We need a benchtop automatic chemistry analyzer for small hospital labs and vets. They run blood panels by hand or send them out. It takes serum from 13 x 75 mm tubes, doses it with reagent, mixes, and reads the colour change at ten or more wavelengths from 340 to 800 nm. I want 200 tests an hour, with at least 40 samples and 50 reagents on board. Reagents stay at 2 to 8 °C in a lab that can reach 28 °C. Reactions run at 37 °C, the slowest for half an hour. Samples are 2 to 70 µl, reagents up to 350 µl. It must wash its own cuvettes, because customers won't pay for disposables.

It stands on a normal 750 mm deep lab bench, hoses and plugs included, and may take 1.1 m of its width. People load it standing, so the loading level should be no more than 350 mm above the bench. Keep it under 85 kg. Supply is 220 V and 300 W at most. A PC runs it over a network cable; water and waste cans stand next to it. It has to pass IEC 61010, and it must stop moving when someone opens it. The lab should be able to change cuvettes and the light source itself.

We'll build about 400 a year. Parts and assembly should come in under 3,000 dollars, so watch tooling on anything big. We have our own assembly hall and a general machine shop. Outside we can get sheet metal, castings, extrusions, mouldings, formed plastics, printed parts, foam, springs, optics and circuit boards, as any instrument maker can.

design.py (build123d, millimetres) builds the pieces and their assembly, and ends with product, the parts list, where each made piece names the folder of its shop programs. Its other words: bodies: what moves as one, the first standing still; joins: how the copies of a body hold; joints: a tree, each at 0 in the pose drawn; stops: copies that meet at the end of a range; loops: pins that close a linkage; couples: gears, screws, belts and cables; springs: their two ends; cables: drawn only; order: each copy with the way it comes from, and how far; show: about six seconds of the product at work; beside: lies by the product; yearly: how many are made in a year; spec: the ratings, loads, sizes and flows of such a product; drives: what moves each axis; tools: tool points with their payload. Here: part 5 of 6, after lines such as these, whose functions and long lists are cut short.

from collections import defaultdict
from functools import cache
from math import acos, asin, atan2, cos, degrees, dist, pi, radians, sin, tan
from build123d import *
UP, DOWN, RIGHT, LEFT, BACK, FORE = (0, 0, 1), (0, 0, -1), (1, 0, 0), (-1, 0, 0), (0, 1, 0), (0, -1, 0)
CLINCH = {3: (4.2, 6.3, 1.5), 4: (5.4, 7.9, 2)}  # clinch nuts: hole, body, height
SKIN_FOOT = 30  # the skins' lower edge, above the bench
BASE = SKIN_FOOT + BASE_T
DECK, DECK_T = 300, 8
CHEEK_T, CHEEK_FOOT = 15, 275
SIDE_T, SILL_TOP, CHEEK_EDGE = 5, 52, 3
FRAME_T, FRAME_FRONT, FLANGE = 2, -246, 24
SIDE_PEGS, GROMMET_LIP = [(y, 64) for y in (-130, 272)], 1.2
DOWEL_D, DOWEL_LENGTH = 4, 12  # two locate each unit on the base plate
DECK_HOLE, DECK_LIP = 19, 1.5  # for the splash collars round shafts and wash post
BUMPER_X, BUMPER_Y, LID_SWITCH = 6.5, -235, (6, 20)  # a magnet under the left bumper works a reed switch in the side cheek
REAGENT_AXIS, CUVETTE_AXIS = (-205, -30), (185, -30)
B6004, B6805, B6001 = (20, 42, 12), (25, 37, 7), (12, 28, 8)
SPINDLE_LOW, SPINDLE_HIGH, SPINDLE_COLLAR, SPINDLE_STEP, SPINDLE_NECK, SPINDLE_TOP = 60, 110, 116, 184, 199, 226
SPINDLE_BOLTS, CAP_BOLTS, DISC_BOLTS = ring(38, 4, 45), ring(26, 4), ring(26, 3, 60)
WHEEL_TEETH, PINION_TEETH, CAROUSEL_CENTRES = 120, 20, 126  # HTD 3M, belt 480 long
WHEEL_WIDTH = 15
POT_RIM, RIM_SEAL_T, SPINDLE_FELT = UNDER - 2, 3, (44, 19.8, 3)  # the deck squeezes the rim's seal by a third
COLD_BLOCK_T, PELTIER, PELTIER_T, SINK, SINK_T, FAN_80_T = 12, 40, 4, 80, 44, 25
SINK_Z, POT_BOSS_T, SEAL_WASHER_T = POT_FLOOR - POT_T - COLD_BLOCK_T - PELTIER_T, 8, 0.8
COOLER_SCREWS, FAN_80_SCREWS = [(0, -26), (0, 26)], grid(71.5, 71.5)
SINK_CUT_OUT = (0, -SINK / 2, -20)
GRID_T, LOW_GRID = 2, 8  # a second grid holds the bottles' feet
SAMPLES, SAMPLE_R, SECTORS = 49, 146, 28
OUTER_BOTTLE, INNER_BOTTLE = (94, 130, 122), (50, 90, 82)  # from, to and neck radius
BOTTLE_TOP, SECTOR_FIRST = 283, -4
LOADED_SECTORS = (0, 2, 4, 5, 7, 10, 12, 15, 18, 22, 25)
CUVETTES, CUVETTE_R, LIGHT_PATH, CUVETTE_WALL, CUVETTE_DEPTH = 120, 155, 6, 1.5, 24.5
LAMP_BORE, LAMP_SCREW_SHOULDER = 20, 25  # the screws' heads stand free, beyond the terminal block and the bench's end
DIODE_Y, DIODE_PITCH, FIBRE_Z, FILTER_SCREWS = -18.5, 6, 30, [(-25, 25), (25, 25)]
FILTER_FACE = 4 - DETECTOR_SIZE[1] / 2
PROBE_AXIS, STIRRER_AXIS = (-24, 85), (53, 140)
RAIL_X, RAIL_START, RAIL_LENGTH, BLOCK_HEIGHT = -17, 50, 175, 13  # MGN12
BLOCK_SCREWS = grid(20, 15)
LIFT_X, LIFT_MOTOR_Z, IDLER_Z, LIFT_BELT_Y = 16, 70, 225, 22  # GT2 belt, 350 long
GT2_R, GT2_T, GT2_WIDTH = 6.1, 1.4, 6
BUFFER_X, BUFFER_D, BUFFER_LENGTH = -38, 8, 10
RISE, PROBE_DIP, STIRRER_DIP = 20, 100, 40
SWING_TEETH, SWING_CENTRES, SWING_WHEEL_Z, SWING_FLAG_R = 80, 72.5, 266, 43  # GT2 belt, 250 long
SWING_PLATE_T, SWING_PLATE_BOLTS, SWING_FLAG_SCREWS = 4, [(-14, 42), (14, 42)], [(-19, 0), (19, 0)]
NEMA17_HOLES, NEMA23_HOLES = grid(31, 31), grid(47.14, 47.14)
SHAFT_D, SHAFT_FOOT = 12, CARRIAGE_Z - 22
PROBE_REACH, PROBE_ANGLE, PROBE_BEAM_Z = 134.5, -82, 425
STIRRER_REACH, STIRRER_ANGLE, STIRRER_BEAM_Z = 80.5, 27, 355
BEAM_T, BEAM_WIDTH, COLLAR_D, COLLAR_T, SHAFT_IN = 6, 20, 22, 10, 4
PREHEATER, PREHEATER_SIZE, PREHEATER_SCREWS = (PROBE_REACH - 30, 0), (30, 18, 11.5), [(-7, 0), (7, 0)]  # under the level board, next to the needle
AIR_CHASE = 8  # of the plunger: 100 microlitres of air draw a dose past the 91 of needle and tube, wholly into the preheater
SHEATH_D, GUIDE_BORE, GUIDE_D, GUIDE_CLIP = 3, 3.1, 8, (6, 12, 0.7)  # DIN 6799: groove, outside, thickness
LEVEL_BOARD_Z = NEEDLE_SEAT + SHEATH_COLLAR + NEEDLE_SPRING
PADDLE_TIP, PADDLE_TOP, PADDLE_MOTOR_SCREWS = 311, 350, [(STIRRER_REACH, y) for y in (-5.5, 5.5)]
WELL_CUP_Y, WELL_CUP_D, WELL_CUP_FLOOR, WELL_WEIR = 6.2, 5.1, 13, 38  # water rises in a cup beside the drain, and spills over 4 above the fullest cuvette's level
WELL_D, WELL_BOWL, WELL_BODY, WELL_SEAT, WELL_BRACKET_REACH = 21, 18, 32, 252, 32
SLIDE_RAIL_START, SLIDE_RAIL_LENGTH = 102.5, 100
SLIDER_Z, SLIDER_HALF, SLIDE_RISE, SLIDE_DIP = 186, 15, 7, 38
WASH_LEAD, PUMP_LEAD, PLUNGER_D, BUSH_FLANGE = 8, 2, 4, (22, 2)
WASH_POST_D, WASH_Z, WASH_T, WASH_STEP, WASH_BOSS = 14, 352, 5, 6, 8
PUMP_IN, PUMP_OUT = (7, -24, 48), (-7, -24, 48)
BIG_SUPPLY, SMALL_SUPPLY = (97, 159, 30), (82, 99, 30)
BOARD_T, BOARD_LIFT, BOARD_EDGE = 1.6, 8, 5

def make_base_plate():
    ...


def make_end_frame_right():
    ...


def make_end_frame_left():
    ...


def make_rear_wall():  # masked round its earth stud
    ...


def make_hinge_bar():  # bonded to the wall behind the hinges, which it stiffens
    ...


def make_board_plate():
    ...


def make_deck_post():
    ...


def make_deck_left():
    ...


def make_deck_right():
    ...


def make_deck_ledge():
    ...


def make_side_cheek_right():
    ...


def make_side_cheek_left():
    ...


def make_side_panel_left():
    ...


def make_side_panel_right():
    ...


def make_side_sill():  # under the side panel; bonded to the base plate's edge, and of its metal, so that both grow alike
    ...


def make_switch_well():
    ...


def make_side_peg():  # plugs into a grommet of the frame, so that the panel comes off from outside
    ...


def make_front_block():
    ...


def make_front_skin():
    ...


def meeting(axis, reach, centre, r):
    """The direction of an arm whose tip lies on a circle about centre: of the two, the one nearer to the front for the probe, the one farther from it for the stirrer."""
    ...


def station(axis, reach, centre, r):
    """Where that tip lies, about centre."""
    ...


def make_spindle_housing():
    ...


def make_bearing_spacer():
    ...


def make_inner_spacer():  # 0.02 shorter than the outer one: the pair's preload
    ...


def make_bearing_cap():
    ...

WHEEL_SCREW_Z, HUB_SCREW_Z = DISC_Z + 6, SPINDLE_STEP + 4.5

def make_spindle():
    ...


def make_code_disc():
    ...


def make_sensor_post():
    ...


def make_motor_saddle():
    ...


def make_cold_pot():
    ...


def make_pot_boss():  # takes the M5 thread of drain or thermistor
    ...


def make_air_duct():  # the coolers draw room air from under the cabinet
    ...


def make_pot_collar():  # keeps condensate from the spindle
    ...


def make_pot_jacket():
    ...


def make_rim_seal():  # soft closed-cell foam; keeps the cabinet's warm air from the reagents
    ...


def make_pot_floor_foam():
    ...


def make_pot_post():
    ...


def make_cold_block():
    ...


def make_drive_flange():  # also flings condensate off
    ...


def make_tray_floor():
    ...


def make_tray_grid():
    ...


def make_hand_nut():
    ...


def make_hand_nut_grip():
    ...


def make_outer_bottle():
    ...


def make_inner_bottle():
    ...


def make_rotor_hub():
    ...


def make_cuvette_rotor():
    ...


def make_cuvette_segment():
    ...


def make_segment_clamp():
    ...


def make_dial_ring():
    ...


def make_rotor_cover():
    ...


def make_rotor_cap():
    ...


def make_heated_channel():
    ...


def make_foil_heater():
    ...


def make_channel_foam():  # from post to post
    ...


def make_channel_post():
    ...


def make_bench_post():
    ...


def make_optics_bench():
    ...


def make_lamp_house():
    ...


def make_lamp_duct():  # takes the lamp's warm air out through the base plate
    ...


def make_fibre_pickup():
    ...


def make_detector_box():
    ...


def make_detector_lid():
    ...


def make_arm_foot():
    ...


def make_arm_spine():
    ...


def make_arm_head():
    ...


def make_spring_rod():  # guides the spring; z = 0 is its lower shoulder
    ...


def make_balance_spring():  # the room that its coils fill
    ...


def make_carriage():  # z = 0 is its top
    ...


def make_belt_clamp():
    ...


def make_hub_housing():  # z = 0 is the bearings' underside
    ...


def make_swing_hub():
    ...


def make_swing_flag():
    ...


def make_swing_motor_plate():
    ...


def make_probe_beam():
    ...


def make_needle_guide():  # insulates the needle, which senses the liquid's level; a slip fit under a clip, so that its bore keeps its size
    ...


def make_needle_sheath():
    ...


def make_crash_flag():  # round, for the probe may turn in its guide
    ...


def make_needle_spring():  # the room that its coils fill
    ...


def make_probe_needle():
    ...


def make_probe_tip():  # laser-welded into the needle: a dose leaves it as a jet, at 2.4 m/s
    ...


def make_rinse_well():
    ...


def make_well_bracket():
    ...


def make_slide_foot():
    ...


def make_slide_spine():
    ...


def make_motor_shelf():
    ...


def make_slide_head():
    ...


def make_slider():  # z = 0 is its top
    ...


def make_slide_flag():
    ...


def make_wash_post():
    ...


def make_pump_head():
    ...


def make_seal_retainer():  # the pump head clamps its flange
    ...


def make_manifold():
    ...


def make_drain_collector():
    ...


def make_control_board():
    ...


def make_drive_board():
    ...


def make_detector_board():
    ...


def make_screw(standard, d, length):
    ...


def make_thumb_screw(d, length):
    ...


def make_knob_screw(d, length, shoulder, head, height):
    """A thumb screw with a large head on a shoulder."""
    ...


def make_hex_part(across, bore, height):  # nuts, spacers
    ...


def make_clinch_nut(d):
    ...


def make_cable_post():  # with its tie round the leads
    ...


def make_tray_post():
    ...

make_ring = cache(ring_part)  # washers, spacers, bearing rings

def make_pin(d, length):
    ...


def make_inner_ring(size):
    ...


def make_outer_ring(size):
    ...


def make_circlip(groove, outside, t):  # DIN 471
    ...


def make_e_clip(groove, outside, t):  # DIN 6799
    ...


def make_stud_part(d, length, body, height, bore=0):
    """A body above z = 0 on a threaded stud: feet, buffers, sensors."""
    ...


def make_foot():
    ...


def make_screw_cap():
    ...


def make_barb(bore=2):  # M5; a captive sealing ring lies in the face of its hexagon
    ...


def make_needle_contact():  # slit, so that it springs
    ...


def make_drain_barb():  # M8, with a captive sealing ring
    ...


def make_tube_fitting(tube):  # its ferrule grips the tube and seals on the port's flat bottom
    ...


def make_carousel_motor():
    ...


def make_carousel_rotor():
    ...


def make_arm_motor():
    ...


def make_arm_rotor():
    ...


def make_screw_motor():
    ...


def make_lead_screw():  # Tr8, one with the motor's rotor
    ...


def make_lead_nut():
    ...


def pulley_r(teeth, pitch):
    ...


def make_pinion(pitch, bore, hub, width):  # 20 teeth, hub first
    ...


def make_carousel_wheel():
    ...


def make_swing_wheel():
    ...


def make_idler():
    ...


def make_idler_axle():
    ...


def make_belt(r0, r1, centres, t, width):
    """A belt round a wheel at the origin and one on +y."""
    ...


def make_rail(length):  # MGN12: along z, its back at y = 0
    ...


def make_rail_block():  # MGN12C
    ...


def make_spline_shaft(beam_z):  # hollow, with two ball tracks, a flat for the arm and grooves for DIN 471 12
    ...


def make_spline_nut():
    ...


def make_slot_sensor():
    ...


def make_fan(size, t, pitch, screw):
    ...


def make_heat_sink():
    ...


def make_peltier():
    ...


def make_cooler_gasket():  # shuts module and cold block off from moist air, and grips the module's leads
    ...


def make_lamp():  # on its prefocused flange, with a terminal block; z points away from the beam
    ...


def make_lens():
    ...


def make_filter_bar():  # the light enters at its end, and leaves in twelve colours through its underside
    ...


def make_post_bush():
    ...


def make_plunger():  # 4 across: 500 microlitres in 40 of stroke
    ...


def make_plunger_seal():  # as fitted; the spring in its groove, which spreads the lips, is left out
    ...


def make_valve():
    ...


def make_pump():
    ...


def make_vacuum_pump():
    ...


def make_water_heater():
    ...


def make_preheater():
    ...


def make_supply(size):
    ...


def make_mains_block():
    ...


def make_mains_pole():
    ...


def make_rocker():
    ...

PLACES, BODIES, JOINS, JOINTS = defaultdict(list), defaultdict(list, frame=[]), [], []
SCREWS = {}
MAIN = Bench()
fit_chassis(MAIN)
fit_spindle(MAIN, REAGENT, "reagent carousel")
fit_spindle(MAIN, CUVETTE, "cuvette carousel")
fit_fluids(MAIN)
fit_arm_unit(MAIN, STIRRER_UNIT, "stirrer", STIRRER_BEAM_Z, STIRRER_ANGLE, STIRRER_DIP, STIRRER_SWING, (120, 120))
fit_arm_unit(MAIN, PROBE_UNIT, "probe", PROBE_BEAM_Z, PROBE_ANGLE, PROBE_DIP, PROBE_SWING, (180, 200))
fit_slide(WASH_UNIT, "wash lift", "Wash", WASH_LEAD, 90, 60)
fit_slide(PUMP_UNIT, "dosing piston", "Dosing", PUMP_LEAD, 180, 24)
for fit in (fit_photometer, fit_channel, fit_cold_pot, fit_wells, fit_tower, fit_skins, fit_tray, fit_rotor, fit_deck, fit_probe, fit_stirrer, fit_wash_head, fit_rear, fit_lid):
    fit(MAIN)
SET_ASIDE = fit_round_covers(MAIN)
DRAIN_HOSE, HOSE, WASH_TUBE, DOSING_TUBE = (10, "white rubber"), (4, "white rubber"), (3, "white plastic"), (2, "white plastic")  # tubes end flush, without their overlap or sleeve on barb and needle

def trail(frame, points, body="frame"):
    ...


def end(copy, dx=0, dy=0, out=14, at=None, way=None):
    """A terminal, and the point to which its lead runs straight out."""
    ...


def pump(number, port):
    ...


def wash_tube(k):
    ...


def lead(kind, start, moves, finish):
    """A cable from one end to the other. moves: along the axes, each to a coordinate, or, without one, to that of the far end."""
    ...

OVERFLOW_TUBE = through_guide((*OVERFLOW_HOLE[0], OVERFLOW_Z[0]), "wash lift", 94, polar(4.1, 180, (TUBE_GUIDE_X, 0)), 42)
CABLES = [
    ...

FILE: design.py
    lead(HOSE, pump(1, PUMP_OUT), "z109 x240 y x z", end("Water filter-1")),
    lead(HOSE, end("Restrictor barb-1"), "y185 x145 z244 y90 x45 y x z", end("Hose barb-8")),  # to the rinse wells
    lead(HOSE, end("Restrictor barb-2"), "y205 z109 x y z", end("Hose barb-9")),
    lead(HOSE, end("Flush barb-1"), "z x200 y x", end("Water heater-1", at=(-15, 0, 36), way=UP)),
    lead(WASH_TUBE, end("Hose barb-1"), "x45 y215 z x-75 y x", end("Water fitting-1")),  # to the dosing valve
    lead(WASH_TUBE, wash_tube(0), "z215 y x z", pump(4, PUMP_IN)),  # empties a cuvette
    lead(WASH_TUBE, wash_tube(1), "z220 y x z", end("Water heater-1", at=(15, 0, 36), way=UP)),  # flushes it from the floor up with warm water
    lead(WASH_TUBE, OVERFLOW_TUBE, "z220 x320 y x z", pump(5, PUMP_IN)),  # takes that water off under the rim
    lead(WASH_TUBE, wash_tube(2), "z239 x320 y z x", pump(2, PUMP_IN)),  # empties it again
    lead(WASH_TUBE, wash_tube(3), "z229 x325 y z x", pump(3, PUMP_IN)),  # dries it
    lead(HOSE, pump(5, PUMP_OUT), "x290 z55 y x60 z x", end("Hose barb-2")),
    lead(HOSE, pump(4, PUMP_OUT), "z109 y220 z x y", end("Hose barb-3")),
    lead(HOSE, pump(3, PUMP_OUT), "z109 y225 z x y", end("Hose barb-4")),
    lead(HOSE, pump(2, PUMP_OUT), "z109 y230 z x y", end("Hose barb-5")),
    lead(HOSE, end("Hose barb-6", out=10), "x375 y240 z y x", end("Water port-3", out=13)),  # waste out
    # the cold pot's condensate, the two rinse wells and the heated channel drain by themselves: each hose falls all the way to a port of its own
    lead(HOSE, end("Hose barb-7") + trail(Pos(), [(-92, 25, 125), (-92, 150, 95), (-109, 180, 85), (-109, 215, 76)]), "", end("Water port-2", out=30)),
    lead(DRAIN_HOSE, end("Rinse well-1", out=85) + trail(Pos(), [(-80, 45, 120), (-80, 150, 92)]), "", end("Drain port-1", out=50)),
    lead(DRAIN_HOSE, end("Rinse well-2", out=40) + trail(Pos(), [(125, 244, 175), (-35, 244, 140)]), "", end("Drain port-2", out=32)),
    lead(DRAIN_HOSE, end("Drain barb-1", out=40) + trail(Pos(), [(178, 150, 180), (178, 244, 150)]), "", end("Drain port-3", out=32)),
]


# ================================================================ bill of materials
WHITE, DECK_GREY, SKY, BLUE = "#e6e7ec paint", "#bfc0c8 paint", "#7cc3e8 plastic", "#3592e2 plastic"
BLACK, BRIGHT, STEEL, ZINC = "black paint", "aluminium", "stainless steel", "zinc steel"
ALU, SHEET_ALU, DC01, INOX, ACETAL = "aluminium 6061-T6", "aluminium 5052-H32", "steel DC01", "stainless steel 304", "acetal (POM)"
MADE = {
    (ALU, BRIGHT): "Base plate, Hinge bar, Deck post, Spindle housing, Bearing spacer, Inner spacer, Sensor post, Pot boss, Cold block, Drive flange, Hand nut grip, Rotor hub, Bench post, Optics bench, "
                   "Lamp house, Hub housing, Swing hub, Probe beam, Stirrer beam, Wash carrier, Carriage, Slider",
    (ALU, "black anodised aluminium"): "Cuvette rotor, Heated channel, Fibre pickup, Detector box, Arm foot, Arm spine, Arm head, Slide foot, Slide spine, Motor shelf, Slide head",
    (SHEET_ALU, BRIGHT): "Cold pot, Tray floor, Tray grid, Wash cap",
    (SHEET_ALU, "black anodised aluminium"): "Detector lid",
    (SHEET_ALU, WHITE): "Side sill",
    ("aluminium 6061-T4", BRIGHT): "Lamp duct",
    (DC01, ZINC): "End frame right, End frame left, Board plate, Motor saddle, Well bracket, Bearing cap, Swing motor plate",
    (DC01, WHITE): "Rear wall, Rear panel, Port plate",
    (INOX, STEEL): "Code disc, Belt clamp, Slide flag, Swing flag, Wash post, Balance spring, Needle spring",
    ("stainless steel 303", STEEL): "Spindle, Needle sheath, Wash sheath, Paddle coupling",
    ("stainless steel 316", STEEL): "Probe needle, Probe tip, Wash needle, Overflow needle, Paddle",
    ("ABS", WHITE): "Side cheek right, Side cheek left, Side panel right, Side panel left, Switch well, Front skin, Lid shell, Window band, Lid cheek right, Lid cheek left, Lid beam, Lid lip",
    ("ABS", DECK_GREY): "Deck left, Deck right, Deck ledge, Reagent cover, Cuvette cover",
    ("ABS", "white plastic"): "Side peg, Front block, Pot collar, Dial ring, Rotor cap, Cover knob, Cover peg",
    ("PVC", "grey plastic"): "Air duct",
    ("ABS", "#8b8a99 plastic"): "Rotor cover",
    ("ABS", SKY): "Probe cover, Stirrer cover",
    ("acrylic", BLUE): "Window",
    ("acrylic", "clear"): "Cuvette segment, Pump head, Manifold",  # the cuvettes of a grade that passes 340 nm
    (ACETAL, "white plastic"): "Pot post, Channel post, Needle guide, Rinse well, Seal retainer, Drain collector, Spring rod",
    (ACETAL, "black plastic"): "Hand nut, Segment clamp, Tube guide",
    ("HDPE", "white plastic"): "Wiper tip",
    ("ABS", "black plastic"): "Crash flag",
    ("foam", "black foam"): "Pot jacket, Pot floor foam, Channel foam, Rim seal",
    ("FR4", "green plastic"): "Control board, Drive board, Level board, Detector board",
}


def thread(d, start, end, male=False, pitch=None):
    return {"male": male, "d": d, "pitch": pitch or {2: 0.4, 3: 0.5, 4: 0.7, 5: 0.8, 8: 1.25, 12: 1.75}[d], "from": list(start), "to": list(end)}


def tapped(points, d, z0, z1):
    return [thread(d, (*p, z0), (*p, z1)) for p in points]


def stud(d, length, pitch=None):
    return [thread(d, (0, 0, 0), (0, 0, -length), True, pitch)]


def bought(name, material=None, finish=None, grams=None, threads=None, **more):
    given = {"material": material, "finish": finish, "grams": grams, "threads": threads}
    return {"bought": name, **{key: value for key, value in given.items() if value}, **more}


PLANNED_THREADS = {
    "Spindle": [thread(12, (0, 0, SPINDLE_NECK + 3), (0, 0, SPINDLE_TOP), True)],
    "Hand nut": [thread(12, (0, 0, 0), (0, 0, 28))],
    "Rinse well": [thread(10, (0, 0, -2), (0, 0, -10), True, 1)],
}
STRUT = "gas strut 250 N, damped, 60 stroke, with 10 mm ball-stud brackets"
STEPPER_23, STEPPER_17 = "stepper motor NEMA 23, 1.2 N m, 2 A, flange tapped M4", "stepper motor NEMA 17, 0.4 N m, 1.2 A"
SPLINE, PADDLE_MOTOR = "ball spline 12 mm, hollow shaft, preloaded nut", "DC motor 16 mm, 24 V, 2000 rpm, 2 mN m, with suppression capacitor"
BOUGHT = {  # screws on what turns, slides or drives go in with medium thread locker, except near acrylic and ABS
    **{name: bought(f"{standard} {'M' * (standard != 'TAPPING')}{d}x{length}", finish=STEEL) for name, (standard, d, length) in SCREWS.items()},
    "Washer screw M3x6": bought("pan head screw M3x6 with captive 9 mm washer", "steel", STEEL, threads=stud(3, 6)),
    "Thumb screw M3": bought("knurled thumb screw M3x10 with a 12 mm head on a 25 mm shoulder", INOX, STEEL, threads=stud(3, 10)),
    "Thumb screw M4": bought("knurled thumb screw M4x8 with a small head", "steel", "blackened steel", threads=stud(4, 8)),
    "Thumb screw M5": bought("knurled thumb screw M5x20 with a 24 mm head", INOX, STEEL, threads=stud(5, 20)),
    "Hub nut": bought("ISO4035 M12"), "Panel nut": bought("ISO4035 M10x1"), "Earth nut": bought("ISO4032 M4"), "Standoff": bought("STANDOFF M3x8"),
    **{f"Clinch nut M{d}": bought(f"CLINCH M{d}") for d in CLINCH},
    "Cable post": bought("stand-off for a cable tie, 8 x 41, M4, with tie", "PA6", "white plastic", threads=tapped([(0, 0)], 4, 0, 13)),
    "Base dowel": bought(f"ISO2338 {DOWEL_D}x{DOWEL_LENGTH}"), "Grip pin": bought("ISO2338 3x10"), "Earth stud": bought("STUD M4x12"), "Fan nut": bought("ISO4032 M4"), "Lid magnet": bought("MAGNET 6x3"),
    "Drive pin": bought("ISO2338 4x10"), "Segment pin": bought("ISO2338 3x10"), "Lid bumper": bought("FOOT 10x3", finish="white rubber"), "Rocker switch": bought("SWITCH rocker"),
    **{f"{side} ring {size}": bought(f"BEARING {size}") for side in ("Outer", "Inner") for size in (6004, 6805, 6001)},
    "Guide clip": bought(f"DIN6799 {GUIDE_CLIP[0]}"),
    "Needle contact": bought("gold-plated spring socket contact for a 1.6 mm pin, on a silicone lead with JST SH plug", "phosphor bronze", "brass"),
    "Earth washer": bought("toothed lock washer DIN 6798 M4", "spring steel", ZINC),
    "Crash switch": bought("slotted photo-interrupter, surface mount, 3 mm gap", "PC", "black plastic"),
    "Wash barrier": bought("fork light barrier, 39 mm gap, 5 V", "aluminium", BRIGHT, 8),
    "Lid switch": bought("reed switch in a 6 x 20 barrel", "ABS", "black plastic"),
    "Shaft collar": bought("rubber splash grommet for a 19 mm hole, bore 12.8", "rubber", "black rubber"), "Post collar": bought("rubber splash grommet for a 19 mm hole, bore 14.8", "rubber", "black rubber"),
    "Well gasket": bought("closed-cell foam ring 28 x 21 x 1.5", "foam", "black foam"),
    **{f"{name} grommet": bought(f"rubber grommet for an 8.5 mm hole, bore {bore}", "rubber", "black rubber") for name, bore in (("Shaft", 6.5), ("Detector", 4), ("Panel", 5))},
    "Spindle washer": bought("washer DIN 9021 M8", "steel", ZINC), "Sealing washer": bought("nylon sealing washer 4 x 8 x 0.8", "PA6", "white plastic"),
    "Hub circlip": bought("circlip DIN 471 25", "spring steel", "blackened steel", flexible=True),
    "Shaft circlip": bought("circlip DIN 471 12", "spring steel", "blackened steel", flexible=True),
    "Tray post": bought("hexagon spacer M3 x 45", "brass", "nickel", threads=tapped([(0, 0)], 3, 0, 9) + tapped([(0, 0)], 3, 45, 36)),
    "Grid spacer": bought("spacer 3.2 x 6 x 8", "brass", "nickel"),
    "Short spacer": bought("nylon spacer 3.2 x 6 x 3", "PA6", "white plastic"), "Long spacer": bought("spacer 3.2 x 6 x 13", "brass", "nickel"),
    "Side spacer": bought("ABS spacer 5.5 x 12 x 10", "ABS", "white plastic"), "Screw cap": bought("screw cover cap for a 10 mm hole", "TPE", "white plastic"),
    "Levelling foot": bought("levelling foot 42 mm, M8", "rubber", "black rubber", 60, [thread(8, (0, 0, SKIN_FOOT), (0, 0, BASE), True)]),
    "Buffer": bought("rubber buffer 8 x 10 with M3 stud", "rubber", "black rubber", threads=stud(3, 5)),
    **dict.fromkeys(("Strut foot", "Strut ear"), bought(STRUT, "steel", "chrome")), "Strut rod": bought(STRUT, "steel", "blackened steel"), "Strut tube": bought(STRUT, "steel", BLACK, 90),
    **dict.fromkeys(("Wall hinge leaf", "Lid hinge leaf"), bought("mortise hinge 44 x 12", INOX, "chrome")),
    "Carousel motor": bought(STEPPER_23, "steel", BLACK, 520, tapped(NEMA23_HOLES, 4, 0, -7)), "Carousel motor rotor": bought(STEPPER_23, "steel", STEEL, 230),
    "Arm motor": bought(STEPPER_17, "steel", BLACK, 215, tapped(NEMA17_HOLES, 3, 0, -4.5)), "Arm motor rotor": bought(STEPPER_17, "steel", STEEL, 70),
    **{f"{kind} {part}": bought(f"stepper motor NEMA 17, 0.3 N m, 1.2 A, with lead screw Tr8x{lead} and anti-backlash nut", material, finish, grams, threads)
       for kind, lead in (("Wash", WASH_LEAD), ("Dosing", PUMP_LEAD))
       for part, material, finish, grams, threads in (("motor", "steel", BLACK, 210, tapped(NEMA17_HOLES, 3, 0, -4.5)), ("lead screw", "steel", STEEL, 110, None), ("lead nut", "brass", "brass", None, None))},
    "Paddle motor": bought(PADDLE_MOTOR, "steel", STEEL, 12, tapped([(0, y) for _, y in PADDLE_MOTOR_SCREWS], 2, 0, 2.8)), "Paddle motor rotor": bought(PADDLE_MOTOR, "steel", STEEL, 4),
    "Carousel pinion": bought("timing pulley HTD 3M, 20 teeth, bore 8", "aluminium", BRIGHT, threads=[thread(3, (11, 0, 3.5), (4, 0, 3.5))]),
    "Arm pinion": bought("timing pulley GT2, 20 teeth, bore 5", "aluminium", BRIGHT, threads=[thread(3, (8, 0, 3.5), (2.5, 0, 3.5))]),

    "Carousel wheel": bought("timing pulley HTD 3M, 120 teeth, bore 20", "aluminium", BRIGHT,
                             threads=[thread(5, *[(x, 0, WHEEL_SCREW_Z - SPINDLE_COLLAR) for x in (18, 10)]), *tapped(DISC_BOLTS, 3, WHEEL_WIDTH, WHEEL_WIDTH - 10)]),
    "Swing wheel": bought("timing pulley GT2, 80 teeth, bore 25", "aluminium", BRIGHT, threads=[thread(4, (18.5, 0, 13), (12.5, 0, 13)), *tapped(SWING_FLAG_SCREWS, 3, 0, 8)]),
    "Idler": bought("ball-bearing idler for GT2, on an M4 axle", "aluminium", BRIGHT),
    "Idler axle": bought("ball-bearing idler for GT2, on an M4 axle", "steel", STEEL, threads=[thread(4, (0, 0, -2), (0, 0, -10), True)]),
    "Carousel belt": bought("timing belt HTD 3M, 3 mm pitch, 480 x 9", "rubber", "black rubber"),
    "Lift belt": bought("timing belt GT2 350 x 6", "rubber", "black rubber"), "Swing belt": bought("timing belt GT2 250 x 6", "rubber", "black rubber"),
    **{f"{name} rail": bought(f"profile rail MGN12 x {length} with block MGN12C", "steel", STEEL) for name, length in (("Lift", RAIL_LENGTH), ("Slide", SLIDE_RAIL_LENGTH))},
    **{f"{name} rail block": bought(f"profile rail MGN12 x {length} with block MGN12C", "steel", STEEL, 34, [thread(3, (x, -BLOCK_HEIGHT, z), (x, 3.5 - BLOCK_HEIGHT, z)) for x, z in BLOCK_SCREWS])
       for name, length in (("Lift", RAIL_LENGTH), ("Slide", SLIDE_RAIL_LENGTH))},
    **dict.fromkeys(("Probe shaft", "Stirrer shaft", "Spline nut"), bought(SPLINE, "steel", "chrome")),
    "Optical home switch": bought("slotted optical home switch, 5 mm gap, 5 V", "PC", "black plastic"),
    "Post bush": bought("flanged polymer bush 14 x 18 x 10", ACETAL, "#d8cfa0 plastic"),
    "Plunger": bought("ceramic plunger 4 mm in an M5 holder", "ceramic", "white plastic", 7, tapped([(0, 0)], 5, 0, 8)),
    "Plunger seal": bought("flanged spring-energised lip seal 4 x 7 x 2.8", "PTFE", "white plastic"),
    "Solenoid valve": bought("2/2 solenoid valve 24 V 2.5 W, manifold mount, with gasket", "PPS", "black plastic", 35),
    "Diaphragm pump": bought("diaphragm liquid pump 24 V 5 W, 300 ml/min, with 1 bar bypass, on rubber feet", "PP", "dark grey plastic", 140),
    "Vacuum pump": bought("diaphragm vacuum pump for air and liquid 24 V 7 W, 5 l/min, -60 kPa, on rubber feet", "PP", "dark grey plastic", 180),
    "Drain barb": bought("hose barb M8 with sealing ring, for 7 mm hose", "PP", "white plastic", threads=stud(8, 5)),
    "Flush barb": bought("hose barb M5 with sealing ring and 0.3 mm orifice, for 2.5 mm tube", "PP", "red plastic", threads=stud(5, 4)),  # 0.7 ml/s at 1 bar
    "Hose barb": bought("hose barb M5 with sealing ring, for 2.5 mm tube", "PP", "white plastic", threads=stud(5, 4)),
    "Restrictor barb": bought("hose barb M5 with sealing ring and 0.5 mm orifice, for 2.5 mm tube", "PP", "blue plastic", threads=stud(5, 4)),  # 2 ml/s at 1 bar
    "Blanking plug": bought("blanking plug M5 with sealing ring", "PP", "white plastic", threads=stud(5, 4)),
    **{name: bought(f"flangeless nut 1/4-28 with ferrule, for {tube} mm tube", "PP", "white plastic", threads=[thread(6.35, (0, 0, 2), (0, 0, -5.5), True, 0.907)])
       for name, tube in (("Tube fitting", 2), ("Water fitting", 3))},
    "Drain port": bought("bulkhead hose barb M10x1, for 7 mm hose", "PP", "white plastic", threads=stud(10, 10, 1)),
    "Water heater": bought("inline water heater 24 V 15 W with thermistor and thermal fuse", "aluminium", BRIGHT, 70),
    "Reagent preheater": bought("inline tube heater 24 V 10 W, 0.4 ml coil, with thermistor and thermal fuse", "PPS", "black plastic", 14, tapped(PREHEATER_SCREWS, 3, 0, 5)),
    "Water filter": bought("inline water filter 100 um, M5", "PP", "white plastic", threads=stud(5, 4)),
    "Water port": bought("reducing bulkhead hose barb M10x1, for 6 and 2.5 mm tube", "PP", "white plastic", threads=stud(10, 10, 1)),
    "Heat sink": bought("bonded-fin heat sink 80 x 80 x 44 for an 80 mm fan, 0.4 K/W, tapped M4", "aluminium", BRIGHT,
                        threads=tapped(COOLER_SCREWS, 4, 0, -8) + tapped(FAN_80_SCREWS, 4, -SINK_T, 10 - SINK_T) + [thread(4, SINK_CUT_OUT, Vector(SINK_CUT_OUT) + (0, 7, 0))]),
    "Peltier module": bought("thermoelectric module 40 x 40, 12 V 3 A, edge-sealed with silicone", "ceramic", "white plastic", 24),
    "Cooler gasket": bought("self-adhesive closed-cell foam gasket for a 40 mm thermoelectric module, 60 x 80 x 8", "foam", "black foam"),
    "Spindle felt": bought("self-adhesive felt ring 20 x 44 x 3", "felt", "grey felt"),
    "Cooler fan": bought("fan 80 mm 24 V 2 W", "PBT", "black plastic", 80), "Lamp fan": bought("fan 40 mm 12 V 1 W", "PBT", "black plastic", 14),
    "Tower fan": bought("fan 60 mm 24 V 2 W", "PBT", "black plastic", 35),
    "Overheat switch": bought("thermal cut-out 85 C 5 A on an M4 stud", "aluminium", BRIGHT, threads=stud(4, 5)),
    "Thermistor": bought("NTC thermistor 10 k on an M5 stud", INOX, STEEL, threads=stud(5, 6)),
    "Thermal cut-out": bought("thermal cut-out 60 C 5 A on an M4 stud", "aluminium", BRIGHT, threads=stud(4, 5)),
    "Foil heater": bought("self-adhesive foil heater 24 V 40 W", "silicone", "#c8641e rubber"),
    "Halogen lamp": bought("halogen lamp 12 V 30 W on a prefocused flange with terminal block", "aluminium", "#e8641e plastic", 35),
    "Condenser lens": bought("quartz lens 12 mm", "glass", "clear"),
    "Filter bar": bought("optical bar with 12 beam splitters and interference filters, 340 to 800 nm", "aluminium", BLACK, 70, [thread(3, (x, FILTER_FACE, z), (x, FILTER_FACE + 8, z)) for x, z in FILTER_SCREWS]),
    "Fibre ferrule": bought("quartz fibre's lens ferrule 6 x 24", INOX, STEEL),
    "Outer bottle": bought("reagent bottle 45 ml", "HDPE", "#ececf0 plastic", prop=True), "Inner bottle": bought("reagent bottle 25 ml", "HDPE", "#ececf0 plastic", prop=True),
    "Motion supply": bought("enclosed power supply 230 V to 24 V 150 W", "aluminium", BRIGHT, 480),
    "Control supply": bought("enclosed power supply 230 V to 24 V 200 W", "aluminium", BRIGHT, 560),
    "Lamp supply": bought("enclosed power supply 230 V to 12 V 50 W", "aluminium", BRIGHT, 230),
    "Mains terminal block": bought("covered terminal block, 4 poles, 250 V 10 A", "PA6", "grey plastic", 8),
    "Mains pole": bought("covered terminal block, 4 poles, 250 V 10 A", "brass", "brass", 3),
    "Mains inlet": bought("snap-in mains inlet IEC C14 with filter and two 3.15 A fuses", "PA6", "black plastic", 70),
    "Float socket": bought("snap-in keystone socket for a 3.5 mm jack plug", "PC", "black plastic", 6),
    "Network socket": bought("snap-in RJ45 coupler", "PC", "black plastic", 8),
}
PIECES = {name: {"folder": name.lower().replace(" ", "_"), "material": material, "finish": finish, **({"threads": PLANNED_THREADS[name]} if name in PLANNED_THREADS else {})}
          for (material, finish), names in MADE.items() for name in names.split(", ")} | BOUGHT


def swing_to(axis, reach, angle, centre, r):
    return round(meeting(axis, reach, centre, r) - angle, 2)


def bring(axis, reach, centre, r, first):
    """The carousel's turn that brings the position at angle first under an arm."""
    x, y = station(axis, reach, centre, r)
    return round(degrees(atan2(y, x)) - first, 2)


TO_REAGENT, TO_CUVETTE = (swing_to(PROBE_AXIS, PROBE_REACH, PROBE_ANGLE, centre, r) for centre, r in ((REAGENT_AXIS, OUTER_BOTTLE[2]), (CUVETTE_AXIS, CUVETTE_R)))
TO_CUP = round(degrees(atan2(WELL_CUP_Y, PROBE_REACH)), 2)
TRAVEL = 15  # both arms swing this much higher than they rest, clear of the round covers
DOSE = 20  # of the plunger: 250 microlitres
SHOW = [
    {"move": {"probe lift": TRAVEL, "stirrer lift": TRAVEL}, "seconds": 0.2},
    {"move": {"probe swing": TO_REAGENT, "reagent carousel": bring(PROBE_AXIS, PROBE_REACH, REAGENT_AXIS, OUTER_BOTTLE[2], SECTOR_FIRST + 360 * LOADED_SECTORS[4] / SECTORS), "wash lift": -SLIDE_DIP}, "seconds": 0.8},
    {"move": {"probe lift": -90, "dosing piston": SLIDE_RISE}, "seconds": 0.6},
    {"move": {"dosing piston": SLIDE_RISE - DOSE, "wash lift": 0}, "seconds": 0.9},
    {"move": {"probe lift": TRAVEL}, "seconds": 0.6},
    {"move": {"dosing piston": SLIDE_RISE - DOSE - AIR_CHASE}, "seconds": 0.4},
    {"move": {"probe swing": TO_CUVETTE, "cuvette carousel": bring(PROBE_AXIS, PROBE_REACH, CUVETTE_AXIS, CUVETTE_R, 90)}, "seconds": 0.7},
    {"move": {"probe lift": -25}, "seconds": 0.2},
    {"move": {"dosing piston": SLIDE_RISE}, "seconds": 1.2},
    {"move": {"probe lift": TRAVEL}, "seconds": 0.2},
    {"move": {"probe swing": 0, "stirrer swing": swing_to(STIRRER_AXIS, STIRRER_REACH, STIRRER_ANGLE, CUVETTE_AXIS, CUVETTE_R),
              "cuvette carousel": bring(STIRRER_AXIS, STIRRER_REACH, CUVETTE_AXIS, CUVETTE_R, 90)}, "seconds": 0.6},
    {"move": {"stirrer lift": -STIRRER_DIP, "probe lift": -30}, "seconds": 0.5},
    {"move": {"paddle": 1440}, "seconds": 0.4, "steady": True},
    {"move": {"stirrer lift": TRAVEL, "probe lift": 0}, "seconds": 0.5},
    {"move": {"stirrer swing": 0, "probe swing": TO_CUP, "cuvette carousel": 0, "reagent carousel": 0}, "seconds": 0.6},
    {"move": {"stirrer lift": -STIRRER_DIP, "probe lift": -30, "dosing piston": 0}, "seconds": 0.5},
    {"move": {"paddle": 2880}, "seconds": 0.3, "steady": True},
    {"move": {"stirrer lift": 0, "probe lift": 0}, "seconds": 0.4},
    {"move": {"probe swing": 0}, "seconds": 0.2},
]

if __name__ == "__main__":
    assembly = Compound(children=[
        PLACES["Base plate"][0] * make_base_plate(),  # Base plate-1
        *[at * make_pin(DOWEL_D, DOWEL_LENGTH) for at in PLACES["Base dowel"]],  # Base dowel
        PLACES["Lamp duct"][0] * make_lamp_duct(),  # Lamp duct-1
        *[at * make_foot() for at in PLACES["Levelling foot"]],  # Levelling foot
        PLACES["End frame right"][0] * make_end_frame_right(),  # End frame right-1
        *[at * make_clinch_nut(4) for at in PLACES["Clinch nut M4"]],  # Clinch nut M4
        *[at * make_stud_part(8.7, FRAME_T, 12, GROMMET_LIP, 5) for at in PLACES["Panel grommet"]],  # Panel grommet
        *[at * make_screw("ISO4762", 5, 12) for at in PLACES["Cap screw M5x12"]],  # Cap screw M5x12
        PLACES["End frame left"][0] * make_end_frame_left(),  # End frame left-1
        *[at * make_ring(8, 4.3, 0.5) for at in PLACES["Earth washer"]],  # Earth washer
        *[at * make_screw("ISO4762", 4, 8) for at in PLACES["Cap screw M4x8"]],  # Cap screw M4x8
        *[at * make_spindle_housing() for at in PLACES["Spindle housing"]],  # Spindle housing
        *[at * make_outer_ring(B6004) for at in PLACES["Outer ring 6004"]],  # Outer ring 6004
        *[at * make_inner_ring(B6004) for at in PLACES["Inner ring 6004"]],  # Inner ring 6004
        *[at * make_bearing_spacer() for at in PLACES["Bearing spacer"]],  # Bearing spacer
        *[at * make_inner_spacer() for at in PLACES["Inner spacer"]],  # Inner spacer
        *[at * make_bearing_cap() for at in PLACES["Bearing cap"]],  # Bearing cap
        *[at * make_screw("ISO7380", 4, 10) for at in PLACES["Button screw M4x10"]],  # Button screw M4x10
        *[at * make_spindle() for at in PLACES["Spindle"]],  # Spindle
        *[at * make_ring(24, 8.4, 2) for at in PLACES["Spindle washer"]],  # Spindle washer
        *[at * make_screw("ISO4762", 8, 16) for at in PLACES["Cap screw M8x16"]],  # Cap screw M8x16
        *[at * make_screw("ISO4762", 5, 20) for at in PLACES["Cap screw M5x20"]],  # Cap screw M5x20
        *[at * make_carousel_wheel() for at in PLACES["Carousel wheel"]],  # Carousel wheel
        *[at * make_screw("ISO4026", 5, 8) for at in PLACES["Set screw M5x8"]],  # Set screw M5x8
        *[at * make_carousel_motor() for at in PLACES["Carousel motor"]],  # Carousel motor
        *[at * make_carousel_rotor() for at in PLACES["Carousel motor rotor"]],  # Carousel motor rotor
        *[at * make_pinion(3, 8, 22, 11) for at in PLACES["Carousel pinion"]],  # Carousel pinion
        *[at * make_screw("ISO4026", 3, 5) for at in PLACES["Set screw M3x5"]],  # Set screw M3x5
        *[at * make_motor_saddle() for at in PLACES["Motor saddle"]],  # Motor saddle
        *[at * make_belt(pulley_r(WHEEL_TEETH, 3), pulley_r(PINION_TEETH, 3), CAROUSEL_CENTRES, 1.4, 9) for at in PLACES["Carousel belt"]],  # Carousel belt
        *[at * make_code_disc() for at in PLACES["Code disc"]],  # Code disc
        *[at * make_screw("ISO4762", 3, 8) for at in PLACES["Cap screw M3x8"]],  # Cap screw M3x8
        *[at * make_sensor_post() for at in PLACES["Sensor post"]],  # Sensor post
        *[at * make_slot_sensor() for at in PLACES["Optical home switch"]],  # Optical home switch
        *[at * make_screw("ISO4762", 3, 6) for at in PLACES["Cap screw M3x6"]],  # Cap screw M3x6
        *[at * make_screw("ISO4762", 4, 20) for at in PLACES["Cap screw M4x20"]],  # Cap screw M4x20
        *[at * make_pump() for at in PLACES["Diaphragm pump"]],  # Diaphragm pump
        *[at * make_vacuum_pump() for at in PLACES["Vacuum pump"]],  # Vacuum pump
        *[at * make_screw("ISO4762", 4, 12) for at in PLACES["Cap screw M4x12"]],  # Cap screw M4x12
        PLACES["Water heater"][0] * make_water_heater(),  # Water heater-1
        PLACES["Manifold"][0] * make_manifold(),  # Manifold-1
        *[at * make_valve() for at in PLACES["Solenoid valve"]],  # Solenoid valve
        *[at * make_screw("ISO4762", 3, 12) for at in PLACES["Cap screw M3x12"]],  # Cap screw M3x12
        *[at * make_barb(0.5) for at in PLACES["Restrictor barb"]],  # Restrictor barb
        PLACES["Flush barb"][0] * make_barb(0.3),  # Flush barb-1
        PLACES["Drain barb"][0] * make_drain_barb(),  # Drain barb-1
        *[at * make_barb() for at in PLACES["Hose barb"]],  # Hose barb
        PLACES["Water filter"][0] * make_stud_part(5, 4, 11, 20, 2),  # Water filter-1
        *[at * make_screw("ISO4762", 4, 30) for at in PLACES["Cap screw M4x30"]],  # Cap screw M4x30
        PLACES["Drain collector"][0] * make_drain_collector(),  # Drain collector-1
        PLACES["Blanking plug"][0] * make_stud_part(5, 4, 8, 3),  # Blanking plug-1
        *[at * make_screw("ISO4762", 4, 25) for at in PLACES["Cap screw M4x25"]],  # Cap screw M4x25
        *[at * make_arm_spine() for at in PLACES["Arm spine"]],  # Arm spine
        *[at * make_arm_foot() for at in PLACES["Arm foot"]],  # Arm foot
        *[at * make_screw("ISO10642", 5, 16) for at in PLACES["Sunk screw M5x16"]],  # Sunk screw M5x16
        *[at * make_rail(RAIL_LENGTH) for at in PLACES["Lift rail"]],  # Lift rail
        *[at * make_rail_block() for at in PLACES["Lift rail block"]],  # Lift rail block
        *[at * make_screw("ISO4762", 3, 10) for at in PLACES["Cap screw M3x10"]],  # Cap screw M3x10
        *[at * make_stud_part(3, 5, BUFFER_D, BUFFER_LENGTH) for at in PLACES["Buffer"]],  # Buffer
        *[at * make_arm_motor() for at in PLACES["Arm motor"]],  # Arm motor
        *[at * make_arm_rotor() for at in PLACES["Arm motor rotor"]],  # Arm motor rotor
        *[at * make_pinion(2, 5, 16, 8) for at in PLACES["Arm pinion"]],  # Arm pinion
        *[at * make_screw("ISO4762", 3, 14) for at in PLACES["Cap screw M3x14"]],  # Cap screw M3x14
        *[at * make_idler_axle() for at in PLACES["Idler axle"]],  # Idler axle
        *[at * make_idler() for at in PLACES["Idler"]],  # Idler
        *[at * make_belt(GT2_R, GT2_R, IDLER_Z - LIFT_MOTOR_Z, GT2_T, GT2_WIDTH) for at in PLACES["Lift belt"]],  # Lift belt
        *[at * make_carriage() for at in PLACES["Carriage"]],  # Carriage
        *[at * make_outer_ring(B6001) for at in PLACES["Outer ring 6001"]],  # Outer ring 6001
        *[at * make_inner_ring(B6001) for at in PLACES["Inner ring 6001"]],  # Inner ring 6001
        *[at * make_screw("SEMS", 3, 6) for at in PLACES["Washer screw M3x6"]],  # Washer screw M3x6
        *[at * make_belt_clamp() for at in PLACES["Belt clamp"]],  # Belt clamp
        *[at * make_balance_spring() for at in PLACES["Balance spring"]],  # Balance spring
        *[at * make_spring_rod() for at in PLACES["Spring rod"]],  # Spring rod
        *[at * make_arm_head() for at in PLACES["Arm head"]],  # Arm head
        *[at * make_screw("ISO10642", 5, 20) for at in PLACES["Sunk screw M5x20"]],  # Sunk screw M5x20
        *[at * make_swing_hub() for at in PLACES["Swing hub"]],  # Swing hub
        *[at * make_spline_nut() for at in PLACES["Spline nut"]],  # Spline nut
        PLACES["Stirrer shaft"][0] * make_spline_shaft(STIRRER_BEAM_Z),  # Stirrer shaft-1
        *[at * make_outer_ring(B6805) for at in PLACES["Outer ring 6805"]],  # Outer ring 6805
        *[at * make_inner_ring(B6805) for at in PLACES["Inner ring 6805"]],  # Inner ring 6805
        *[at * make_circlip(23.9, 28.6, 1.2) for at in PLACES["Hub circlip"]],  # Hub circlip
        *[at * make_hub_housing() for at in PLACES["Hub housing"]],  # Hub housing
        *[at * make_circlip(11.5, 15.5, 1) for at in PLACES["Shaft circlip"]],  # Shaft circlip
        *[at * make_swing_motor_plate() for at in PLACES["Swing motor plate"]],  # Swing motor plate
        *[at * make_screw("ISO4762", 3, 5) for at in PLACES["Cap screw M3x5"]],  # Cap screw M3x5
        *[at * make_swing_wheel() for at in PLACES["Swing wheel"]],  # Swing wheel
        *[at * make_swing_flag() for at in PLACES["Swing flag"]],  # Swing flag
        *[at * make_screw("ISO7380", 3, 6) for at in PLACES["Button screw M3x6"]],  # Button screw M3x6
        *[at * make_screw("ISO4026", 4, 6) for at in PLACES["Set screw M4x6"]],  # Set screw M4x6
        *[at * make_belt(pulley_r(SWING_TEETH, 2), GT2_R, SWING_CENTRES, GT2_T, GT2_WIDTH) for at in PLACES["Swing belt"]],  # Swing belt
        *[at * make_screw("ISO4762", 5, 16) for at in PLACES["Cap screw M5x16"]],  # Cap screw M5x16
        *[at * make_cable_post() for at in PLACES["Cable post"]],  # Cable post
        PLACES["Probe shaft"][0] * make_spline_shaft(PROBE_BEAM_Z),  # Probe shaft-1
        *[at * make_slide_spine() for at in PLACES["Slide spine"]],  # Slide spine
        *[at * make_slide_foot() for at in PLACES["Slide foot"]],  # Slide foot
        *[at * make_rail(SLIDE_RAIL_LENGTH) for at in PLACES["Slide rail"]],  # Slide rail
        *[at * make_rail_block() for at in PLACES["Slide rail block"]],  # Slide rail block
        *[at * make_motor_shelf() for at in PLACES["Motor shelf"]],  # Motor shelf
        PLACES["Wash motor"][0] * make_screw_motor(),  # Wash motor-1
        PLACES["Wash lead screw"][0] * make_lead_screw(),  # Wash lead screw-1
        *[at * make_slider() for at in PLACES["Slider"]],  # Slider
        PLACES["Wash lead nut"][0] * make_lead_nut(),  # Wash lead nut-1
        *[at * make_slide_flag() for at in PLACES["Slide flag"]],  # Slide flag
        PLACES["Wash post"][0] * make_wash_post(),  # Wash post-1
        *[at * make_slide_head() for at in PLACES["Slide head"]],  # Slide head
        PLACES["Post bush"][0] * make_post_bush(),  # Post bush-1
        PLACES["Dosing motor"][0] * make_screw_motor(),  # Dosing motor-1
        PLACES["Dosing lead screw"][0] * make_lead_screw(),  # Dosing lead screw-1
        PLACES["Dosing lead nut"][0] * make_lead_nut(),  # Dosing lead nut-1
        PLACES["Plunger"][0] * make_plunger(),  # Plunger-1
        PLACES["Seal retainer"][0] * make_seal_retainer(),  # Seal retainer-1
        PLACES["Plunger seal"][0] * make_plunger_seal(),  # Plunger seal-1
        PLACES["Pump head"][0] * make_pump_head(),  # Pump head-1
        *[at * make_screw("ISO4762", 3, 20) for at in PLACES["Cap screw M3x20"]],  # Cap screw M3x20
        PLACES["Tube fitting"][0] * make_tube_fitting(2),  # Tube fitting-1
        PLACES["Water fitting"][0] * make_tube_fitting(3),  # Water fitting-1
        PLACES["Optics bench"][0] * make_optics_bench(),  # Optics bench-1
        PLACES["Lamp house"][0] * make_lamp_house(),  # Lamp house-1
        PLACES["Fibre pickup"][0] * make_fibre_pickup(),  # Fibre pickup-1
        *[at * make_screw("ISO4762", 4, 16) for at in PLACES["Cap screw M4x16"]],  # Cap screw M4x16
        PLACES["Condenser lens"][0] * make_lens(),  # Condenser lens-1
        PLACES["Halogen lamp"][0] * make_lamp(),  # Halogen lamp-1
        *[at * make_knob_screw(3, 10, LAMP_SCREW_SHOULDER, 12, 8) for at in PLACES["Thumb screw M3"]],  # Thumb screw M3
        *[at * make_stud_part(4, 5, 16, 12) for at in PLACES["Overheat switch"]],  # Overheat switch
        PLACES["Lamp fan"][0] * make_fan(40, 10, 32, 3),  # Lamp fan-1
        *[at * make_screw("ISO4762", 3, 16) for at in PLACES["Cap screw M3x16"]],  # Cap screw M3x16
        *[at * make_pin(6, 24) for at in PLACES["Fibre ferrule"]],  # Fibre ferrule
        *[at * make_bench_post() for at in PLACES["Bench post"]],  # Bench post
        PLACES["Detector box"][0] * make_detector_box(),  # Detector box-1
        *[at * make_ring(6, 3.2, 3) for at in PLACES["Short spacer"]],  # Short spacer
        PLACES["Detector board"][0] * make_detector_board(),  # Detector board-1
        PLACES["Filter bar"][0] * make_filter_bar(),  # Filter bar-1
        PLACES["Detector grommet"][0] * make_stud_part(8.7, 4, 11, 1.2, 4),  # Detector grommet-1
        PLACES["Detector lid"][0] * make_detector_lid(),  # Detector lid-1
        PLACES["Heated channel"][0] * make_heated_channel(),  # Heated channel-1
        PLACES["Foil heater"][0] * make_foil_heater(),  # Foil heater-1
        *[at * make_channel_foam() for at in PLACES["Channel foam"]],  # Channel foam
        *[at * make_stud_part(5, 6, 8, 12) for at in PLACES["Thermistor"]],  # Thermistor
        PLACES["Thermal cut-out"][0] * make_stud_part(4, 5, 16, 12),  # Thermal cut-out-1
        *[at * make_channel_post() for at in PLACES["Channel post"]],  # Channel post
        *[at * make_screw("ISO10642", 4, 16) for at in PLACES["Sunk screw M4x16"]],  # Sunk screw M4x16
        PLACES["Cold pot"][0] * make_cold_pot(),  # Cold pot-1
        PLACES["Pot collar"][0] * make_pot_collar(),  # Pot collar-1
        PLACES["Pot floor foam"][0] * make_pot_floor_foam(),  # Pot floor foam-1
        PLACES["Pot jacket"][0] * make_pot_jacket(),  # Pot jacket-1
        PLACES["Rim seal"][0] * make_rim_seal(),  # Rim seal-1
        PLACES["Spindle felt"][0] * make_ring(*SPINDLE_FELT),  # Spindle felt-1
        *[at * make_cooler_gasket() for at in PLACES["Cooler gasket"]],  # Cooler gasket
        *[at * make_pot_boss() for at in PLACES["Pot boss"]],  # Pot boss
        *[at * make_cold_block() for at in PLACES["Cold block"]],  # Cold block
        *[at * make_peltier() for at in PLACES["Peltier module"]],  # Peltier module
        *[at * make_heat_sink() for at in PLACES["Heat sink"]],  # Heat sink
        *[at * make_ring(8, 4, SEAL_WASHER_T) for at in PLACES["Sealing washer"]],  # Sealing washer
        *[at * make_fan(80, FAN_80_T, 71.5, 4) for at in PLACES["Cooler fan"]],  # Cooler fan
        *[at * make_pot_post() for at in PLACES["Pot post"]],  # Pot post
        *[at * make_air_duct() for at in PLACES["Air duct"]],  # Air duct
        *[at * make_screw("ISO7380", 4, 12) for at in PLACES["Button screw M4x12"]],  # Button screw M4x12
        *[at * make_well_bracket() for at in PLACES["Well bracket"]],  # Well bracket
        *[at * make_rinse_well() for at in PLACES["Rinse well"]],  # Rinse well
        *[at * make_ring(28, WELL_D, 1.5) for at in PLACES["Well gasket"]],  # Well gasket
        *[at * make_hex_part(16, 10, 5) for at in PLACES["Panel nut"]],  # Panel nut
        PLACES["Board plate"][0] * make_board_plate(),  # Board plate-1
        *[at * make_ring(4.2, 3, BOARD_LIFT) for at in PLACES["Standoff"]],  # Standoff
        *[at * make_clinch_nut(3) for at in PLACES["Clinch nut M3"]],  # Clinch nut M3
        PLACES["Rear wall"][0] * make_rear_wall(),  # Rear wall-1
        PLACES["Hinge bar"][0] * make_hinge_bar(),  # Hinge bar-1
        PLACES["Earth stud"][0] * make_pin(4, 12),  # Earth stud-1
        PLACES["Side cheek right"][0] * make_side_cheek_right(),  # Side cheek right-1
        *[at * make_deck_ledge() for at in PLACES["Deck ledge"]],  # Deck ledge
        *[at * make_screw("ISO7380", 4, 14) for at in PLACES["Button screw M4x14"]],  # Button screw M4x14
        PLACES["Side cheek left"][0] * make_side_cheek_left(),  # Side cheek left-1
        PLACES["Lid switch"][0] * make_pin(*LID_SWITCH),  # Lid switch-1
        PLACES["Motion supply"][0] * make_supply(BIG_SUPPLY),  # Motion supply-1
        PLACES["Control supply"][0] * make_supply(BIG_SUPPLY),  # Control supply-1
        PLACES["Lamp supply"][0] * make_supply(SMALL_SUPPLY),  # Lamp supply-1
        PLACES["Mains terminal block"][0] * make_mains_block(),  # Mains terminal block-1
        *[at * make_mains_pole() for at in PLACES["Mains pole"]],  # Mains pole
        *[at * make_drive_board() for at in PLACES["Drive board"]],  # Drive board
        PLACES["Control board"][0] * make_control_board(),  # Control board-1
        PLACES["Front skin"][0] * make_front_skin(),  # Front skin-1
        *[at * make_front_block() for at in PLACES["Front block"]],  # Front block
        PLACES["Side panel right"][0] * make_side_panel_right(),  # Side panel right-1
        *[at * make_side_sill() for at in PLACES["Side sill"]],  # Side sill
        *[at * make_side_peg() for at in PLACES["Side peg"]],  # Side peg
        *[at * make_ring(12, 5.5, CHEEK_T - SIDE_T) for at in PLACES["Side spacer"]],  # Side spacer
        *[at * make_screw("ISO7380", 4, 20) for at in PLACES["Button screw M4x20"]],  # Button screw M4x20
        PLACES["Side panel left"][0] * make_side_panel_left(),  # Side panel left-1
        PLACES["Switch well"][0] * make_switch_well(),  # Switch well-1
        *[at * make_rocker() for at in PLACES["Rocker switch"]],  # Rocker switch
        PLACES["Drive flange"][0] * make_drive_flange(),  # Drive flange-1
        *[at * make_screw("ISO4026", 5, 10) for at in PLACES["Set screw M5x10"]],  # Set screw M5x10
        PLACES["Drive pin"][0] * make_pin(4, 10),  # Drive pin-1
        PLACES["Tray floor"][0] * make_tray_floor(),  # Tray floor-1
        *[at * make_ring(6, 3.2, LOW_GRID) for at in PLACES["Grid spacer"]],  # Grid spacer
        *[at * make_tray_grid() for at in PLACES["Tray grid"]],  # Tray grid
        *[at * make_screw("ISO7380", 3, 20) for at in PLACES["Button screw M3x20"]],  # Button screw M3x20
        *[at * make_tray_post() for at in PLACES["Tray post"]],  # Tray post
        *[at * make_screw("ISO7380", 3, 10) for at in PLACES["Button screw M3x10"]],  # Button screw M3x10
        PLACES["Hand nut"][0] * make_hand_nut(),  # Hand nut-1
        PLACES["Grip pin"][0] * make_pin(3, 10),  # Grip pin-1
        PLACES["Hand nut grip"][0] * make_hand_nut_grip(),  # Hand nut grip-1
        *[at * make_outer_bottle() for at in PLACES["Outer bottle"]],  # Outer bottle
        *[at * make_inner_bottle() for at in PLACES["Inner bottle"]],  # Inner bottle
        PLACES["Rotor hub"][0] * make_rotor_hub(),  # Rotor hub-1
        PLACES["Hub nut"][0] * make_hex_part(18, 12, 6),  # Hub nut-1
        PLACES["Cuvette rotor"][0] * make_cuvette_rotor(),  # Cuvette rotor-1
        *[at * make_pin(3, 10) for at in PLACES["Segment pin"]],  # Segment pin
        PLACES["Dial ring"][0] * make_dial_ring(),  # Dial ring-1
        PLACES["Rotor cover"][0] * make_rotor_cover(),  # Rotor cover-1
        PLACES["Rotor cap"][0] * make_rotor_cap(),  # Rotor cap-1
        *[at * make_cuvette_segment() for at in PLACES["Cuvette segment"]],  # Cuvette segment
        *[at * make_segment_clamp() for at in PLACES["Segment clamp"]],  # Segment clamp
        *[at * make_thumb_screw(4, 8) for at in PLACES["Thumb screw M4"]],  # Thumb screw M4
        *[at * make_deck_post() for at in PLACES["Deck post"]],  # Deck post
        PLACES["Deck right"][0] * make_deck_right(),  # Deck right-1
        *[at * make_screw_cap() for at in PLACES["Screw cap"]],  # Screw cap
        PLACES["Deck left"][0] * make_deck_left(),  # Deck left-1
        *[at * make_stud_part(DECK_HOLE + 0.3, DECK_T, 22, DECK_LIP, SHAFT_D + 0.8) for at in PLACES["Shaft collar"]],  # Shaft collar
        PLACES["Post collar"][0] * make_stud_part(DECK_HOLE + 0.3, DECK_T, 22, DECK_LIP, WASH_POST_D + 0.8),  # Post collar-1
        PLACES["Probe beam"][0] * make_probe_beam(),  # Probe beam-1
        PLACES["Needle guide"][0] * make_needle_guide(),  # Needle guide-1
        PLACES["Guide clip"][0] * make_e_clip(*GUIDE_CLIP),  # Guide clip-1
        PLACES["Needle contact"][0] * make_needle_contact(),  # Needle contact-1
        *[at * make_stud_part(8.7, 1.8, 11, 1.2, 6.5) for at in PLACES["Shaft grommet"]],  # Shaft grommet
        PLACES["Probe needle"][0] * make_probe_needle(),  # Probe needle-1
        PLACES["Reagent preheater"][0] * make_preheater(),  # Reagent preheater-1
        PLACES["Probe tip"][0] * make_probe_tip(),  # Probe tip-1

        PLACES["Needle sheath"][0] * make_needle_sheath(),  # Needle sheath-1
        PLACES["Crash flag"][0] * make_crash_flag(),  # Crash flag-1
        *[at * make_needle_spring() for at in PLACES["Needle spring"]],  # Needle spring
        *[at * make_ring(6, 3.2, LEVEL_BOARD_Z - BEAM_T) for at in PLACES["Long spacer"]],  # Long spacer
